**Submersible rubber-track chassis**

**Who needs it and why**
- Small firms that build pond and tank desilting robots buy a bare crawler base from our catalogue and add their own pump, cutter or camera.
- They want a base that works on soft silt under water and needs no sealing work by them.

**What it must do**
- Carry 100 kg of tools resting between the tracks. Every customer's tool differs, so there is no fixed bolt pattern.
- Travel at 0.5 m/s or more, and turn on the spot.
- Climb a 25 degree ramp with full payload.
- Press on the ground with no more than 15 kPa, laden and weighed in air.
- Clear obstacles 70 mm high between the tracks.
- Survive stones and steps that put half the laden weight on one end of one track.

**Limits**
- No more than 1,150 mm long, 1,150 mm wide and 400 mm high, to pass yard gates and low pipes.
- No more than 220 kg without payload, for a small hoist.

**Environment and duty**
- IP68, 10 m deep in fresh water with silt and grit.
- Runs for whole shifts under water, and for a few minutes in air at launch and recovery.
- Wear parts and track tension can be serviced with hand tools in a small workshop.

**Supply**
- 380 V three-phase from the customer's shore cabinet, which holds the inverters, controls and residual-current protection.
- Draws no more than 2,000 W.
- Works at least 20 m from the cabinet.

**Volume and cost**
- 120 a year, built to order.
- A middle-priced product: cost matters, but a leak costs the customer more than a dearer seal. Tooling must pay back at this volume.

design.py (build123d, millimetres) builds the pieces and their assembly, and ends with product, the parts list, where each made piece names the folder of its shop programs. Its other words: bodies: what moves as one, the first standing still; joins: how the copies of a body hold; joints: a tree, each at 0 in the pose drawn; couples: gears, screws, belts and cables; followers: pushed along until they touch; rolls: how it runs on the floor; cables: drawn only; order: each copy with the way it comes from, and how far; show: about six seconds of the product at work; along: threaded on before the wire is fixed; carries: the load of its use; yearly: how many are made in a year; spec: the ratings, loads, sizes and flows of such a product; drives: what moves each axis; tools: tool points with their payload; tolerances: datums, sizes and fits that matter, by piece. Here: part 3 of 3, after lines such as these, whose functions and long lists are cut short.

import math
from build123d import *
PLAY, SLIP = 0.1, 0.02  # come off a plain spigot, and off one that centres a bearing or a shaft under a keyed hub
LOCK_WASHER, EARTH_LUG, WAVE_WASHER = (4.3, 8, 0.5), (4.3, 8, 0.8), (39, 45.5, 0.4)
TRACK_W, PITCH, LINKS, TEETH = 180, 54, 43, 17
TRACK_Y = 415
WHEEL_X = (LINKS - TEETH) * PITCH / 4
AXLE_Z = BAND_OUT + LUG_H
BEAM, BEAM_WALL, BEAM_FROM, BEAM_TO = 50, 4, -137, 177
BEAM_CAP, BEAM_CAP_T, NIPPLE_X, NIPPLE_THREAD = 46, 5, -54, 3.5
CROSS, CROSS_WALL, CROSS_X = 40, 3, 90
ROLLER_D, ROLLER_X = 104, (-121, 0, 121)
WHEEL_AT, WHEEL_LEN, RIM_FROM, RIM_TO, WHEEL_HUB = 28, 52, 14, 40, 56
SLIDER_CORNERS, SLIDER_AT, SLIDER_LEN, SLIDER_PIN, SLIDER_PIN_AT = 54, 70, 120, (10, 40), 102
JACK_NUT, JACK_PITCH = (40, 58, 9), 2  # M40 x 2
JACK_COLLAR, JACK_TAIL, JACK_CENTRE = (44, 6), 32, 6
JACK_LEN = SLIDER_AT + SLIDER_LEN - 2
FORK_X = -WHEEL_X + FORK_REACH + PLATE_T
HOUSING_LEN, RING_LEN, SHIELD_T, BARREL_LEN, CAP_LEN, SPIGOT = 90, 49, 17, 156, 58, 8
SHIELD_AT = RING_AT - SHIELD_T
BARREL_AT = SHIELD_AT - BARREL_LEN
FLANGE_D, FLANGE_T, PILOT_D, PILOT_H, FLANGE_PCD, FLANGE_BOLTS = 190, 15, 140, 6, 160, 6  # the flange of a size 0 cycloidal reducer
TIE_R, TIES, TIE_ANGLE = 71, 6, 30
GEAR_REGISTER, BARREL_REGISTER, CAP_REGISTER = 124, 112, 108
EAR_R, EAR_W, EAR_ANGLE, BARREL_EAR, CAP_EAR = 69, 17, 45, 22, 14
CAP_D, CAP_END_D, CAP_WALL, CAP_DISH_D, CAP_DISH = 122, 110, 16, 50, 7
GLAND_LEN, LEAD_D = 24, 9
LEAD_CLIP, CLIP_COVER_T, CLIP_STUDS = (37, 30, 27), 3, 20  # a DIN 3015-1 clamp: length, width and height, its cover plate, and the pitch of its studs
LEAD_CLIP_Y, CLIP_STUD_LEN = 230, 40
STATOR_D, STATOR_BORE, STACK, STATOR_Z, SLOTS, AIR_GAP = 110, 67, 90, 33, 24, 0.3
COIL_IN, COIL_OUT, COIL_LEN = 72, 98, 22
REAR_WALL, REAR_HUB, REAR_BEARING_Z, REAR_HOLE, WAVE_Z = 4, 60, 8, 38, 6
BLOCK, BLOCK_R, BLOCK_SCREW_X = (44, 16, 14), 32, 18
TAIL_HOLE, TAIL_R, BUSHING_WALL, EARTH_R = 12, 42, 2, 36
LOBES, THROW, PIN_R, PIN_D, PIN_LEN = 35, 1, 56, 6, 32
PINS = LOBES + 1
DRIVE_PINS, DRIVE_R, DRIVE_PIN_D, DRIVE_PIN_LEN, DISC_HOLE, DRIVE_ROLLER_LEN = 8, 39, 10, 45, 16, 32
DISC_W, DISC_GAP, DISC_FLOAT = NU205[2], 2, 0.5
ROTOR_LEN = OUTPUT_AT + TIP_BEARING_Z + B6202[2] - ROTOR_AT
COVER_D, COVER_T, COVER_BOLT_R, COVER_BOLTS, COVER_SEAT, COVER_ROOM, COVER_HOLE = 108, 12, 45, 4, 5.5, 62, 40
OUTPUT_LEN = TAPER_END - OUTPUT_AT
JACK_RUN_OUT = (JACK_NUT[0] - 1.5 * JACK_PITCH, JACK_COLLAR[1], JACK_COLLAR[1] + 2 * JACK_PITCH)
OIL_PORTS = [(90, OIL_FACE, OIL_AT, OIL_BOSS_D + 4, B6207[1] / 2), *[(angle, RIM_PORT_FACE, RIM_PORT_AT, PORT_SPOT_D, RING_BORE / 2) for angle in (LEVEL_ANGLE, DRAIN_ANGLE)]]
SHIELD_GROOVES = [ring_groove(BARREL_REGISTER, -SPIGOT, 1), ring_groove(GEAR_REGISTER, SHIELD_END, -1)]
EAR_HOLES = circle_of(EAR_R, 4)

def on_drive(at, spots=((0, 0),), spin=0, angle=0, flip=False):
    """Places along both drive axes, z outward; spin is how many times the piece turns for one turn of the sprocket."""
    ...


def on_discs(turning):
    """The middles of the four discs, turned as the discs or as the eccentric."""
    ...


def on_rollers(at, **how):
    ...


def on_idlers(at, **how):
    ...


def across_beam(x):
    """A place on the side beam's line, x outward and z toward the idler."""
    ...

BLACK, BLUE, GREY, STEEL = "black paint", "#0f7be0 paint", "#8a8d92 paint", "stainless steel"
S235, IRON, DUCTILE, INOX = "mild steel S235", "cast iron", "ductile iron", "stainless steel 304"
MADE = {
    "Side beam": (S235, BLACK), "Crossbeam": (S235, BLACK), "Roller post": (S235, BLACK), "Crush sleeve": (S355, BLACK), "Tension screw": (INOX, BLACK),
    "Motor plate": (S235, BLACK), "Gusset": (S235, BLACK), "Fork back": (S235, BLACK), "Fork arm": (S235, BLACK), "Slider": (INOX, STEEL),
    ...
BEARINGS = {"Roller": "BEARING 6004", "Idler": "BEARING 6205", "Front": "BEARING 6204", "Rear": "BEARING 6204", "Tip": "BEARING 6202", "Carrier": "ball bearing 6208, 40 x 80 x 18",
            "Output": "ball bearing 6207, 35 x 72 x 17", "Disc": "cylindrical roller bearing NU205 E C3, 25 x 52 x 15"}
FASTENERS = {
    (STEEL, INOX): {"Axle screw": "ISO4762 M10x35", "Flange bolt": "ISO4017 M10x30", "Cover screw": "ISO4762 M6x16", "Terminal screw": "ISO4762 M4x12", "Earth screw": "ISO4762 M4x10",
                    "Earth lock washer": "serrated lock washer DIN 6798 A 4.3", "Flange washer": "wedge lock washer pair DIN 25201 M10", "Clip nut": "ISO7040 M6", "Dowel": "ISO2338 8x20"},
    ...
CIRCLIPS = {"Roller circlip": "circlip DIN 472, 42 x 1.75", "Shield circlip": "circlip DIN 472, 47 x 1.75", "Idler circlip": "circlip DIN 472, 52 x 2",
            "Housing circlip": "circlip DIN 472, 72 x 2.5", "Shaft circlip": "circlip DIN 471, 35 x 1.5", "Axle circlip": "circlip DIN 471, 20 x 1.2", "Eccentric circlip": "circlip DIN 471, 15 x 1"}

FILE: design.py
CASSETTES = {"Roller seal": "cassette shaft seal for mud and water, 25 x 42 x 10", "Idler seal": "cassette shaft seal for mud and water, 25 x 52 x 10"}
SEALS = {**CASSETTES, "Rotor seal": "radial shaft seal DIN 3760, 25 x 40 x 7",
         "Silt seal": "radial shaft seal DIN 3760, 35 x 52 x 7", "Cover O-ring": "ORING 68x2.5", "Housing O-ring": "ORING 120x2.5", "Shield O-ring": "ORING 120x2.5",
         "Barrel O-ring": "ORING 108x2.5", "Cap O-ring": "ORING 104x2.5"}
MOTOR = "frameless induction motor 110 x 67 x 90, 4 poles, 380 V 750 W 1450 rpm, with star-point thermal protector"
FACE_SEAL = "mechanical face seal 35 mm, silicon carbide and NBR"
PLUG = {"bought": "screw plug DIN 908 M10 x 1 with sealing ring", "finish": BLUE, "material": INOX, "threads": [{"male": True, "d": 10, "pitch": 1, "from": [0, 0, 0], "to": [0, 0, -8]}]}
LEAD_COIL = {"bought": "35 m of submersible cable 4G1.5 with a keyed 3P+E plug, coiled in a bag", "finish": "#2c2d32 plastic", "material": "PVC", "grams": 4900}
JACK_THREAD = {"d": JACK_NUT[0], "pitch": JACK_PITCH}
PIECES = {
    **{name: {"folder": name.lower().replace(" ", "_"), "material": material, "finish": finish} for name, (material, finish) in MADE.items()},
    **{f"{name} bearing {ring}": {"bought": kind, "finish": "steel"} for name, kind in BEARINGS.items() for ring in ("inner", "outer")},
    **{name: {"bought": kind, "finish": finish, "material": material} for (finish, material), kinds in FASTENERS.items() for name, kind in kinds.items()},
    **{name: {"bought": kind, "finish": "blackened steel", "material": "spring steel", "flexible": True} for name, kind in CIRCLIPS.items()},
    **{name: {"bought": kind, "finish": "black rubber", "material": "rubber NBR"} for name, kind in SEALS.items()},
    **{f"{name} sleeve": {"bought": kind, "finish": STEEL, "material": "stainless steel 420"} for name, kind in CASSETTES.items()},
    "Track": {"bought": f"rubber track {TRACK_W} x {PITCH} x {LINKS}, with steel cords and forged core links", "finish": "#58595e rubber", "material": "rubber NR", "grams": 21000},
    "Right lead coil": LEAD_COIL, "Left lead coil": LEAD_COIL,
    "Hub cap": {"bought": "end cover seal VK 42 x 7", "finish": "#8a8d92 rubber", "material": "rubber NBR", "grams": 14},
    "Stator": {"bought": MOTOR, "finish": "steel", "material": "electrical steel M400-50A", "grams": 3150},
    "Winding": {"bought": MOTOR, "finish": "copper", "material": "copper", "grams": 1300},
    "Rotor": {"bought": MOTOR, "finish": "aluminium", "material": "electrical steel M400-50A", "grams": 1900},
    "Face seal head": {"bought": FACE_SEAL, "finish": STEEL, "material": INOX, "grams": 75},
    "Face seal seat": {"bought": FACE_SEAL, "finish": "dark grey plastic", "material": "ceramic", "grams": 30},
    **{f"Face seal {part}": {"bought": FACE_SEAL, "finish": "black rubber", "material": "rubber NBR"} for part in ("bellows", "cup")},
    "Grease nipple": {"bought": "grease nipple DIN 71412 A, M6 x 1 short", "finish": "blackened steel", "material": INOX, "threads": [{"male": True, "d": 6, "pitch": 1, "from": [0, 0, 0], "to": [0, 0, -NIPPLE_THREAD]}]},
    "Clip stud": {"bought": f"weld stud ISO 13918 M6 x {CLIP_STUD_LEN}", "finish": BLACK, "material": S235, "threads": [{"male": True, "d": 6, "pitch": 1, "from": [0, 0, 0], "to": [0, 0, -CLIP_STUD_LEN]}]},
    "Lead clip": {"bought": "ribbed cable clamp DIN 3015-1, bore 8, with its cover plate", "finish": "black plastic", "material": "PA6", "grams": 45},
    "Tail bushing": {"bought": f"cable grommet for a {TAIL_HOLE} mm hole", "finish": "black rubber", "material": "silicone"},
    "Wave washer": {"bought": "wave spring washer for a 47 mm bearing, 39 x 45.5 x 0.4, free height 3.5", "finish": "blackened steel", "material": "spring steel", "flexible": True},
    "Earth lug": {"bought": "ring cable lug DIN 46234, M4 for 1.5 mm2", "finish": "copper", "material": "copper"},
    "Oil plug": PLUG, "Test plug": PLUG,
    "Gland": {"bought": "cable gland M20 x 1.5 with its O-ring, IP68", "finish": "#1b4f9c paint", "material": "brass C360", "grams": 45, "threads": [{"male": True, "d": 20, "pitch": 1.5, "from": [0, 0, 0], "to": [0, 0, -9]}]},
    "Terminal block": {"bought": "ceramic terminal block, 3 poles, 450 V 16 A", "finish": "white plastic", "material": "ceramic", "grams": 25}}
PIECES["Tension screw"]["threads"] = [{"male": True, **JACK_THREAD, "from": [0, 0, JACK_RUN_OUT[2]], "to": [0, 0, SLIDER_AT]}]
PIECES["Tension nut"]["threads"] = [{"male": False, **JACK_THREAD, "from": [0, 0, 0], "to": [0, 0, JACK_NUT[2]]}]
PIECES["Lock nut"] = PIECES["Tension nut"]

UP, DOWN, ACROSS = [0, 0, 1], [0, 0, -1], [0, 1, 0]
WHEELS, CROSSBEAMS = 2 * len(ROLLER_X), ["Crossbeam-1", "Crossbeam-2"]
PER_SIDE = {
    **dict.fromkeys(["Roller post", "Roller axle"], len(ROLLER_X)),
    **dict.fromkeys(["Axle screw", "Roller wheel", "Roller seal", "Roller seal sleeve", "Axle circlip", "Hub cap"], WHEELS),
    **dict.fromkeys(["Roller bearing inner", "Roller bearing outer", "Roller circlip"], 2 * WHEELS),
    **dict.fromkeys(["Crush sleeve", "Bracket bolt", "Bracket washer", "Bracket nut", "Fork arm", "Idler bearing inner", "Idler bearing outer", "Idler circlip", "Idler seal", "Idler seal sleeve", "Idler washer",
                     "Idler bolt", "Dowel", "Cycloid disc", "Disc bearing inner", "Disc bearing outer", "Terminal screw", "Test plug", "Clip stud", "Clip nut"], 2),
    "Oil plug": len(OIL_PORTS),
    "Flange washer": FLANGE_BOLTS, "Flange bolt": FLANGE_BOLTS, "Drive pin": DRIVE_PINS, "Drive roller": DRIVE_PINS, "Cover screw": COVER_BOLTS, "Ring pin": PINS, "Tie bolt": TIES, "Cap screw": len(EAR_HOLES)}
BODIES, JOINS, JOINTS, COUPLES, FOLLOWERS, DRIVES, CABLES, FRAME_ORDER, ORDER = {"frame": []}, [], [], [], [], [], [], [], []
MOTOR_NM, MOTOR_RPM, BREAKDOWN, EFFICIENCY = 4.94, 1450, 2.2, 0.85
SHIELD_LANDS = [[(register - SLIP) / 2, 0, z] for register, (_, start, end) in zip((BARREL_REGISTER, GEAR_REGISTER), SHIELD_GROOVES) for z in (start - 1, end + 1)]  # on both sides of each O-ring
JACK_DEGREES = 360 / JACK_PITCH
TENSION_IN = BEAM_FROM - FORK_X - JACK_COLLAR[1] - 2 * JACK_NUT[2]
TENSION_OUT = FORK_X + SLIDER_AT - BEAM_FROM
# Each lead rises through a two-bolt clamp between the crossbeams, which takes the pull off the gland and points it upward, away from the running gear. The left one reaches it in a bight from its bag.
CLIP_X = CROSS_X - CROSS / 2 - LEAD_CLIP[2] / 2
RISER = [(CLIP_X, -LEAD_CLIP_Y, AXLE_Z + z) for z in (-18, 0, 18, 36)]
LEAD_WAYS = [
    [(343, 40, 183), (323, 74, 205), (295, 82, 231), (265, 52, 247), (249, 0, 250), (245, -44, 246), (245, -80, 229), (246, -102, 199), (240, -124, 169), (214, -168, 141), (158, -214, 127),
     *[(x, -LEAD_CLIP_Y, z) for x, z in ((92, 125), (66, 135))], *RISER],
    [(-339, -31, 175), (-308, -33, 175), (-260, 9, 176), (-206, 59, 185), (-146, 82, 201), (-82, 88, 205), (-60, 122, 215), (-53, 166, 245), (-53, 212, 275), (-50, 268, 297), (-36, 314, 308), (-10, 334, 303), (2, 334, 267)]]
LEFT_BIGHT = [(-x, -y, z) for x, y, z in [*[(x, -LEAD_CLIP_Y, z) for x, z in ((-6, 212), (-6, 158), (3, 136), (25, 127), (47, 136))], *RISER]]

def describe(k, side):
    """Bodies, joints, wiring and order of assembly of one side unit."""
    def all_of(*names):
        return [f"{name}-{k * PER_SIDE.get(name, 1) + n + 1}" for name in names for n in range(PER_SIDE.get(name, 1))]

    def one(name, n=0):
        return all_of(name)[n]

    def each(n, *names):
        return [one(name, n) for name in names]

    def put(copies, way=None, travel=None):
        return {"put": copies, "from": way, "travel": travel} if way else {"put": copies}

    def group(name, *steps):
        return {"group": f"{side} {name}", "steps": list(steps)}

    def fit(name, way=None, travel=None):
        return put([f"@{side} {name}"], way, travel)

    def joint(name, kind, on, place, copies, axis=ACROSS, **more):
        BODIES[f"{side} {name}"] = copies
        JOINTS.append({"name": f"{side} {name}", "type": kind, "on": f"{side} {on}" if on else "frame", "moves": f"{side} {name}", "at": list(place.position), "axis": axis, **more})

    def couple(follows, drive, between, **more):
        COUPLES.append({"follows": f"{side} {follows}", "drive": f"{side} {drive}", "between": between, **more})

    def join(kind, host, *names):
        JOINS.extend([copy, one(host), kind] for copy in all_of(*names))

    def bearing(name, n=0):
        return each(n, f"{name} bearing inner", f"{name} bearing outer")

    def pair(name, n):
        return all_of(name)[2 * n:2 * n + 2]

    def wire(d, finish, points):
        CABLES.append({"d": d, "finish": finish, "through": [["frame", list(p)] for p in points]})

    sign = 1 - 2 * k
    out, inward, idler_end, drive_end = [0, -sign, 0], [0, sign, 0], [-sign, 0, 0], [sign, 0, 0]
    ways, coil = [out, inward], f"{side.capitalize()} lead coil-1"

    # Gearmotor: the rotor runs against the sprocket, and each disc rolls round the ring pins on its lobe of the eccentric.
    joint("drive", "hinge", None, on_drive(TRACK_Y)[k], all_of("Output shaft", "Drive pin", "Drive roller", "Disc spacer", "Tip bearing outer", "Carrier bearing inner", "Output bearing inner", "Shaft circlip",
                                                              "Face seal head", "Face seal bellows", "Sprocket key", "Sprocket", "Sprocket washer", "Sprocket lock washer", "Sprocket bolt"))
    joint("rotor", "hinge", None, on_drive(SHIELD_AT)[k], all_of("Rotor shaft", "Rotor", "Front bearing inner", "Rear bearing inner", "Eccentric", "Eccentric key", "Eccentric circlip",
                                                                "Disc bearing inner", "Tip bearing inner"))
    couple("rotor", "drive", [one("Cycloid disc"), one("Drive roller")], ratio=-LOBES)
    for n in (0, 1):
        joint(f"disc {n + 1}", "hinge", "rotor", on_discs(1)[2 * k + n] * Pos(0, 0, DISC_W / 2), each(n, "Cycloid disc", "Disc bearing outer"))
        couple(f"disc {n + 1}", "drive", [one("Cycloid disc", n), one("Drive roller")], ratio=PINS)
        JOINS.append([*each(n, "Disc bearing outer", "Cycloid disc"), "press"])
    DRIVES.append({"joint": f"{side} drive", "by": all_of("Stator", "Rotor"), "rated": round(MOTOR_NM * LOBES * EFFICIENCY), "peak": round(BREAKDOWN * MOTOR_NM * LOBES * EFFICIENCY),
                   "speed": round(6 * MOTOR_RPM / LOBES), "brake": False})
    # Seals, hub caps, bushings and dowels are sold oversize for their holes, and are drawn as fitted
    join("press", "Output shaft", "Drive pin", "Tip bearing outer", "Carrier bearing inner", "Output bearing inner", "Face seal bellows", "Sprocket key")
    join("press", "Rotor shaft", "Rotor", "Front bearing inner", "Rear bearing inner", "Eccentric key")
    join("press", "Eccentric", "Disc bearing inner")
    join("press", "Output housing", "Output bearing outer", "Dowel")
    join("press", "Seal cover", "Face seal cup", "Silt seal")
    join("press", "Bearing shield", "Front bearing outer", "Rotor seal")
    join("press", "Motor barrel", "Stator", "Tail bushing")

    # Frame: MIG fillet welds; the post beside the tension nut is welded on its other three sides. The beads are not drawn
    join("weld", "Side beam", "Roller post", "Crush sleeve", "Beam cap")
    join("weld", "Crossbeam", "Clip stud")
    join("weld", "Motor plate", "Gusset")
    join("weld", "Fork back", "Fork arm", "Tension screw")
    for beam in CROSSBEAMS:
        JOINS.extend([[beam, one("Side beam"), "weld"], [coil, beam, "rests"]])

    # Tensioner: the nut bears on the end of the side beam and jacks the fork out; the track presses it back. The lock nut is eased first.
    joint("tension", "slide", None, across_beam(BEAM_FROM + BEAM)[k], all_of("Fork back", "Fork arm", "Tension screw", "Slider", "Slider pin", "Idler axle", "Idler bearing inner", "Idler seal sleeve",
                                                                           "Idler washer", "Idler bolt"), idler_end, range=[-TENSION_IN, TENSION_OUT])
    jack = across_beam(BEAM_FROM)[k]
    joint("tension nut", "screw", "tension", jack, all_of("Tension nut"), drive_end, pitch=JACK_PITCH, range=[-TENSION_IN * JACK_DEGREES, TENSION_OUT * JACK_DEGREES],
          after={f"{side} lock nut": -TENSION_IN * JACK_DEGREES}, holds_by=all_of("Lock nut", "Tension nut"))
    joint("lock nut", "screw", "tension", jack, all_of("Lock nut"), drive_end, pitch=JACK_PITCH, range=[-TENSION_IN * JACK_DEGREES, 0])  # it follows the tension nut over all its range
    FOLLOWERS.append({"joint": f"{side} tension", "between": all_of("Tension nut", "Side beam"), "toward": -1})
    join("press", "Slider pin", "Tension screw", "Slider")
    joint("idler", "hinge", "tension", on_idlers(0, ways=[1])[k], all_of("Idler", "Idler bearing outer", "Idler circlip", "Idler seal"))
    couple("idler", "drive", all_of("Idler", "Sprocket"), belt=one("Track"))
    join("press", "Idler", "Idler bearing outer", "Idler seal")
    join("press", "Idler axle", "Idler bearing inner", "Idler seal sleeve")
    for n in range(WHEELS):
        name = f"roller {n // 2 + 1} {('outer', 'inner')[n % 2]}"
        rings = pair("Roller bearing outer", n)
        joint(name, "hinge", None, on_rollers(WHEEL_AT + (RIM_FROM + RIM_TO) / 2)[k * WHEELS + n], each(n, "Roller wheel", "Roller seal", "Hub cap") + rings + pair("Roller circlip", n))
        couple(name, "drive", [one("Roller wheel", n), one("Sprocket")], belt=one("Track"))
        JOINS.extend([copy, one("Roller wheel", n), "press"] for copy in rings + each(n, "Roller seal", "Hub cap"))
        JOINS.append([one("Roller seal sleeve", n), one("Roller axle", n // 2), "press"])

    # Wiring under the cap, in the barrel's own axes
    barrel = on_drive(BARREL_AT, angle=EAR_ANGLE)[k]
    room, terminals = CAP_WALL - CAP_LEN + 6, -SPIGOT - BLOCK[2]
    wire(LEAD_D, "black rubber", [*[(barrel * Pos(0, 0, z)).position for z in (room, CAP_DISH - CAP_LEN, CAP_DISH - CAP_LEN - GLAND_LEN)], *LEAD_WAYS[k]])
    if k:
        wire(LEAD_D, "black rubber", LEFT_BIGHT)
    for n, colour in zip((-1, 0, 1), ("brown", "black", "grey")):
        core = [(2.6 * n, 1.5, room), (4 * n, 4, room + 9), (7.5 * n, 13, terminals + 3), (9 * n, BLOCK_R - BLOCK[1] / 2, terminals + 4)]
        tail = [(9 * n, BLOCK_R + 4, terminals), (9 * n + 4, BLOCK_R + 2, terminals - 9 + 2.5 * n), (26, 21 + 3 * n, terminals - 9 + 2.5 * n), (TAIL_R - 3 + 2 * n, 5 + 2 * n, terminals - 2),
                *[(TAIL_R + 2.2 * n, 0, z) for z in (-SPIGOT - 5, -SPIGOT, REAR_WALL, STATOR_Z - COIL_LEN)]]
        wire(2.6, f"{colour} plastic", [(barrel * Pos(*p)).position for p in core])
        wire(2, "red plastic", [(barrel * Pos(*p)).position for p in tail])
    wire(2.6, "green plastic", [(barrel * Pos(*p)).position for p in [(0, -2, room), (0, -5, room + 11), (0, -12, -SPIGOT - 8), (0, -20, -SPIGOT - 2.5), (0, EARTH_LUG[1] - EARTH_R, -SPIGOT - 2.5)]])

    FRAME_ORDER.extend([
        group("side frame", put(all_of("Side beam")), put(all_of("Roller post"), DOWN, 20), put(all_of("Crush sleeve"), out, 60), put(all_of("Beam cap"), drive_end, 20)),
        group("bracket", put(all_of("Motor plate")), put(all_of("Gusset"), out, 20)),
        group("fork", put(all_of("Fork back")), put(all_of("Tension screw"), drive_end, 20), put(all_of("Fork arm"), idler_end, 20)),
        *([fit("side frame"), put(CROSSBEAMS, inward, 30)] if k == 0 else [fit("side frame", out, 30)]), put(all_of("Clip stud"), idler_end, 15)])
    for axle in range(len(ROLLER_X)):
        steps = [put([one("Roller axle", axle)])]
        for n, way in zip((2 * axle, 2 * axle + 1), ways):
            back = ways[1 - n % 2]
            ends = list(zip((2 * n, 2 * n + 1), (back, way)))
            ORDER.append(group(f"wheel {n + 1}", put([one("Roller wheel", n)]), *[put([one("Roller circlip", m)], end, 35) for m, end in ends], *[put(bearing("Roller", m), end, 35) for m, end in ends],
                               put(each(n, "Roller seal", "Roller seal sleeve"), back, 20)))
            steps += [fit(f"wheel {n + 1}", way, 55), put([one("Axle circlip", n)], way, 20), put([one("Hub cap", n)], way, 20)]
        ORDER.extend([group(f"roller {axle + 1}", *steps), fit(f"roller {axle + 1}", DOWN, 60), put(pair("Axle screw", axle), DOWN, 60)])
    ORDER.extend([
        group("idler unit", put(all_of("Idler")), put(all_of("Idler axle"), out, 100),
              *[step for n, way in enumerate(ways) for step in (put(bearing("Idler", n), way, 50), put([one("Idler circlip", n)], way, 35), put(each(n, "Idler seal", "Idler seal sleeve"), way, 30))]),
        group("tensioner", fit("fork"), put(all_of("Lock nut"), drive_end, JACK_LEN), put(all_of("Tension nut"), drive_end, JACK_LEN), put(all_of("Slider"), drive_end, SLIDER_LEN), put(all_of("Slider pin"), out, 45)),
        fit("tensioner", idler_end, JACK_LEN), put(all_of("Grease nipple"), UP, 15), fit("idler unit", idler_end, 170),
        *[put([one(name, n)], way, 35) for n, way in enumerate(ways) for name in ("Idler washer", "Idler bolt")],

        group("carrier", put(all_of("Output shaft")), put(bearing("Tip"), inward, 20), put(all_of("Drive pin"), inward, 30), put(bearing("Carrier"), out, OUTPUT_LEN)),
        group("cover", put(all_of("Seal cover")), put(all_of("Cover O-ring"), inward, 30), put(all_of("Silt seal"), out, 20), put(all_of("Face seal seat", "Face seal cup"), inward, 35)),
        group("output end", put(all_of("Output housing")), fit("carrier", inward, OUTPUT_LEN + 10), put(all_of("Housing circlip"), out, 110), put(bearing("Output"), out, 110), put(all_of("Shaft circlip"), out, 90),
              put(all_of("Face seal head", "Face seal bellows"), out, 90), fit("cover", out, 90), put(all_of("Cover screw"), out, 30), put(all_of("Housing O-ring"), inward, 45), put(all_of("Dowel"), inward, 20),
              *[put([one("Oil plug", n)], radial(k, 0, angle), 15) for n, (angle, *_) in enumerate(OIL_PORTS)]),
        group("rotor unit", put(all_of("Rotor shaft")), put(all_of("Rotor"), out, ROTOR_LEN), put(bearing("Rear"), inward, 25)),
        *[group(f"disc unit {n + 1}", put([one("Cycloid disc", n)]), put(bearing("Disc", n), out, 20)) for n in (0, 1)],
        group("disc pack", put(all_of("Eccentric")), fit("disc unit 1", inward, 30), put(all_of("Disc spacer"), out, 25), fit("disc unit 2", out, 25)),
        group("barrel", put(all_of("Motor barrel")), put(all_of("Stator", "Winding"), out, BARREL_LEN), put(all_of("Wave washer"), out, BARREL_LEN), put(all_of("Terminal block", "Earth lock washer", "Tail bushing"), inward, 20),
              put(all_of("Earth lug"), inward, 20), put(all_of("Terminal screw", "Earth screw"), inward, 25), put(all_of("Cap O-ring"), inward, 30)),
        group("cap", put(all_of("End cap")), put(all_of("Gland", "Test plug", "Earth stud"), inward, 25), put(all_of("Earth nut"), inward, 30)),
        # The gear is built upright, motor end down. The rollers are dropped into the discs, which centre them for the drive pins' chamfered tips as the output end is lowered.
        group("gearmotor", put(all_of("Bearing shield")), put(all_of("Rotor seal"), out, 40), put(bearing("Front"), out, 30), put(all_of("Shield circlip"), out, 20), put(all_of("Shield O-ring"), out, 20),
              put(all_of("Barrel O-ring"), inward, 20), fit("rotor unit", inward, 90), put(all_of("Eccentric key"), radial(k, -LOBES, -90), 10), fit("disc pack", out, 60), put(all_of("Eccentric circlip"), out, 20),
              put(all_of("Pin ring"), out, 60), put(all_of("Ring pin"), out, 45), put(all_of("Drive roller"), out, 45), fit("output end", out, 50), fit("barrel", inward, BARREL_LEN),
              put(all_of("Tie bolt"), inward, 95), fit("cap", inward, 30), put(all_of("Cap screw"), inward, 40)),
        fit("bracket", UP, 220), put(all_of("Bracket bolt"), out, 100), put(all_of("Bracket washer"), inward, 35), put(all_of("Bracket nut"), inward, 35),
        fit("gearmotor", inward, 70), put(all_of("Flange washer"), out, 15), put(all_of("Flange bolt"), out, 40), put(all_of("Sprocket key"), radial(k, 1), 10),
        put(all_of("Sprocket"), out, 55), put(all_of("Sprocket washer"), out, 15), put(all_of("Sprocket lock washer"), out, 15), put(all_of("Sprocket bolt"), out, 40),
        put(all_of("Lead clip"), idler_end, 45), put(all_of("Clip nut"), idler_end, 20), put([coil], UP, 120),
        {"put": all_of("Track"), "in_place": "wound"}])  # the track is endless: it is levered on with the idler run in, and then tensioned to 15 mm of sag


def radial(k, spin, angle=0):
    """The way out from a drive's axis, at that angle."""
    place = on_drive(0, spin=spin, angle=angle)[k]
    return list((place * Pos(1, 0, 0)).position - place.position)


describe(0, "right")
describe(1, "left")

product = {
    "name": "Waterproof rubber track chassis", "yearly": 120, "pieces": PIECES, "bodies": BODIES, "joins": JOINS, "joints": JOINTS, "couples": COUPLES, "followers": FOLLOWERS, "drives": DRIVES,
    "rolls": {"along": [1, 0, 0], "wheels": [["right drive", "Sprocket-1"], ["left drive", "Sprocket-2"]]},
    "tools": [{"on": "Crossbeam-1", "at": [CROSS_X, 0, AXLE_Z + CROSS / 2], "payload_kg": 100}],
    "carries": [{"on": CROSSBEAMS, "newtons": 1000}],
    # Supply: 380 V three-phase, 2 A rated and 5 A at the peak torque for each motor, from its own inverter in the shore cabinet, behind the isolator, 10 A fuses,
    # the 30 mA residual-current device and the contactor that the stop button opens.
    # Each motor: lead 4G1.5 (16 A), clamp, gland, three cores to the terminal block, three tails through the bushing to the winding; the fourth core to the earth lug.
    # The flange washers bite through the paint and bond the frame to both casings.
    # The water cools the casing; in air it runs for minutes only, and the thermal protector opens the winding's star point. There is no brake, encoder, sensor, fan or board.
    # The chassis is let down banks and ramps on a haul rope, made fast round a crossbeam, which also takes the drag of the leads.
    # The leads lie in their bags as packed; at work they rise from the clamps to floats, and run along that rope to the shore
    "cables": CABLES, "order": FRAME_ORDER + ORDER,
    "tolerances": {"Bearing shield": {"features": [{"at": at, "size": "js6"} for at in SHIELD_LANDS]}},  # in the H7 bores of barrel and pin ring
    "show": [{"move": {"right drive": 360 * turns, "left drive": 360 * turns, "roll": turns * TEETH * PITCH}, "seconds": seconds} for turns, seconds in ((1, 2.5), (-0.25, 3), (0, 1))],
    "spec": {"grams": 200000, "size": [2 * (WHEEL_X + AXLE_Z), 2 * TRACK_Y + TRACK_W, 2 * AXLE_Z], "volts": 380, "watts": 2000, "ip": 68,  # what the two motors draw for 750 W each
             "loads": [{"joint": "right drive", "newton_metres": 147}, {"joint": "left drive", "newton_metres": 147},
                       {"on": "Idler-1", "newtons": 2750, "way": [1, 0, 0]}, {"on": "Idler-2", "newtons": 1500, "way": UP}]}}  # the track at full pull; half the laden weight on a step
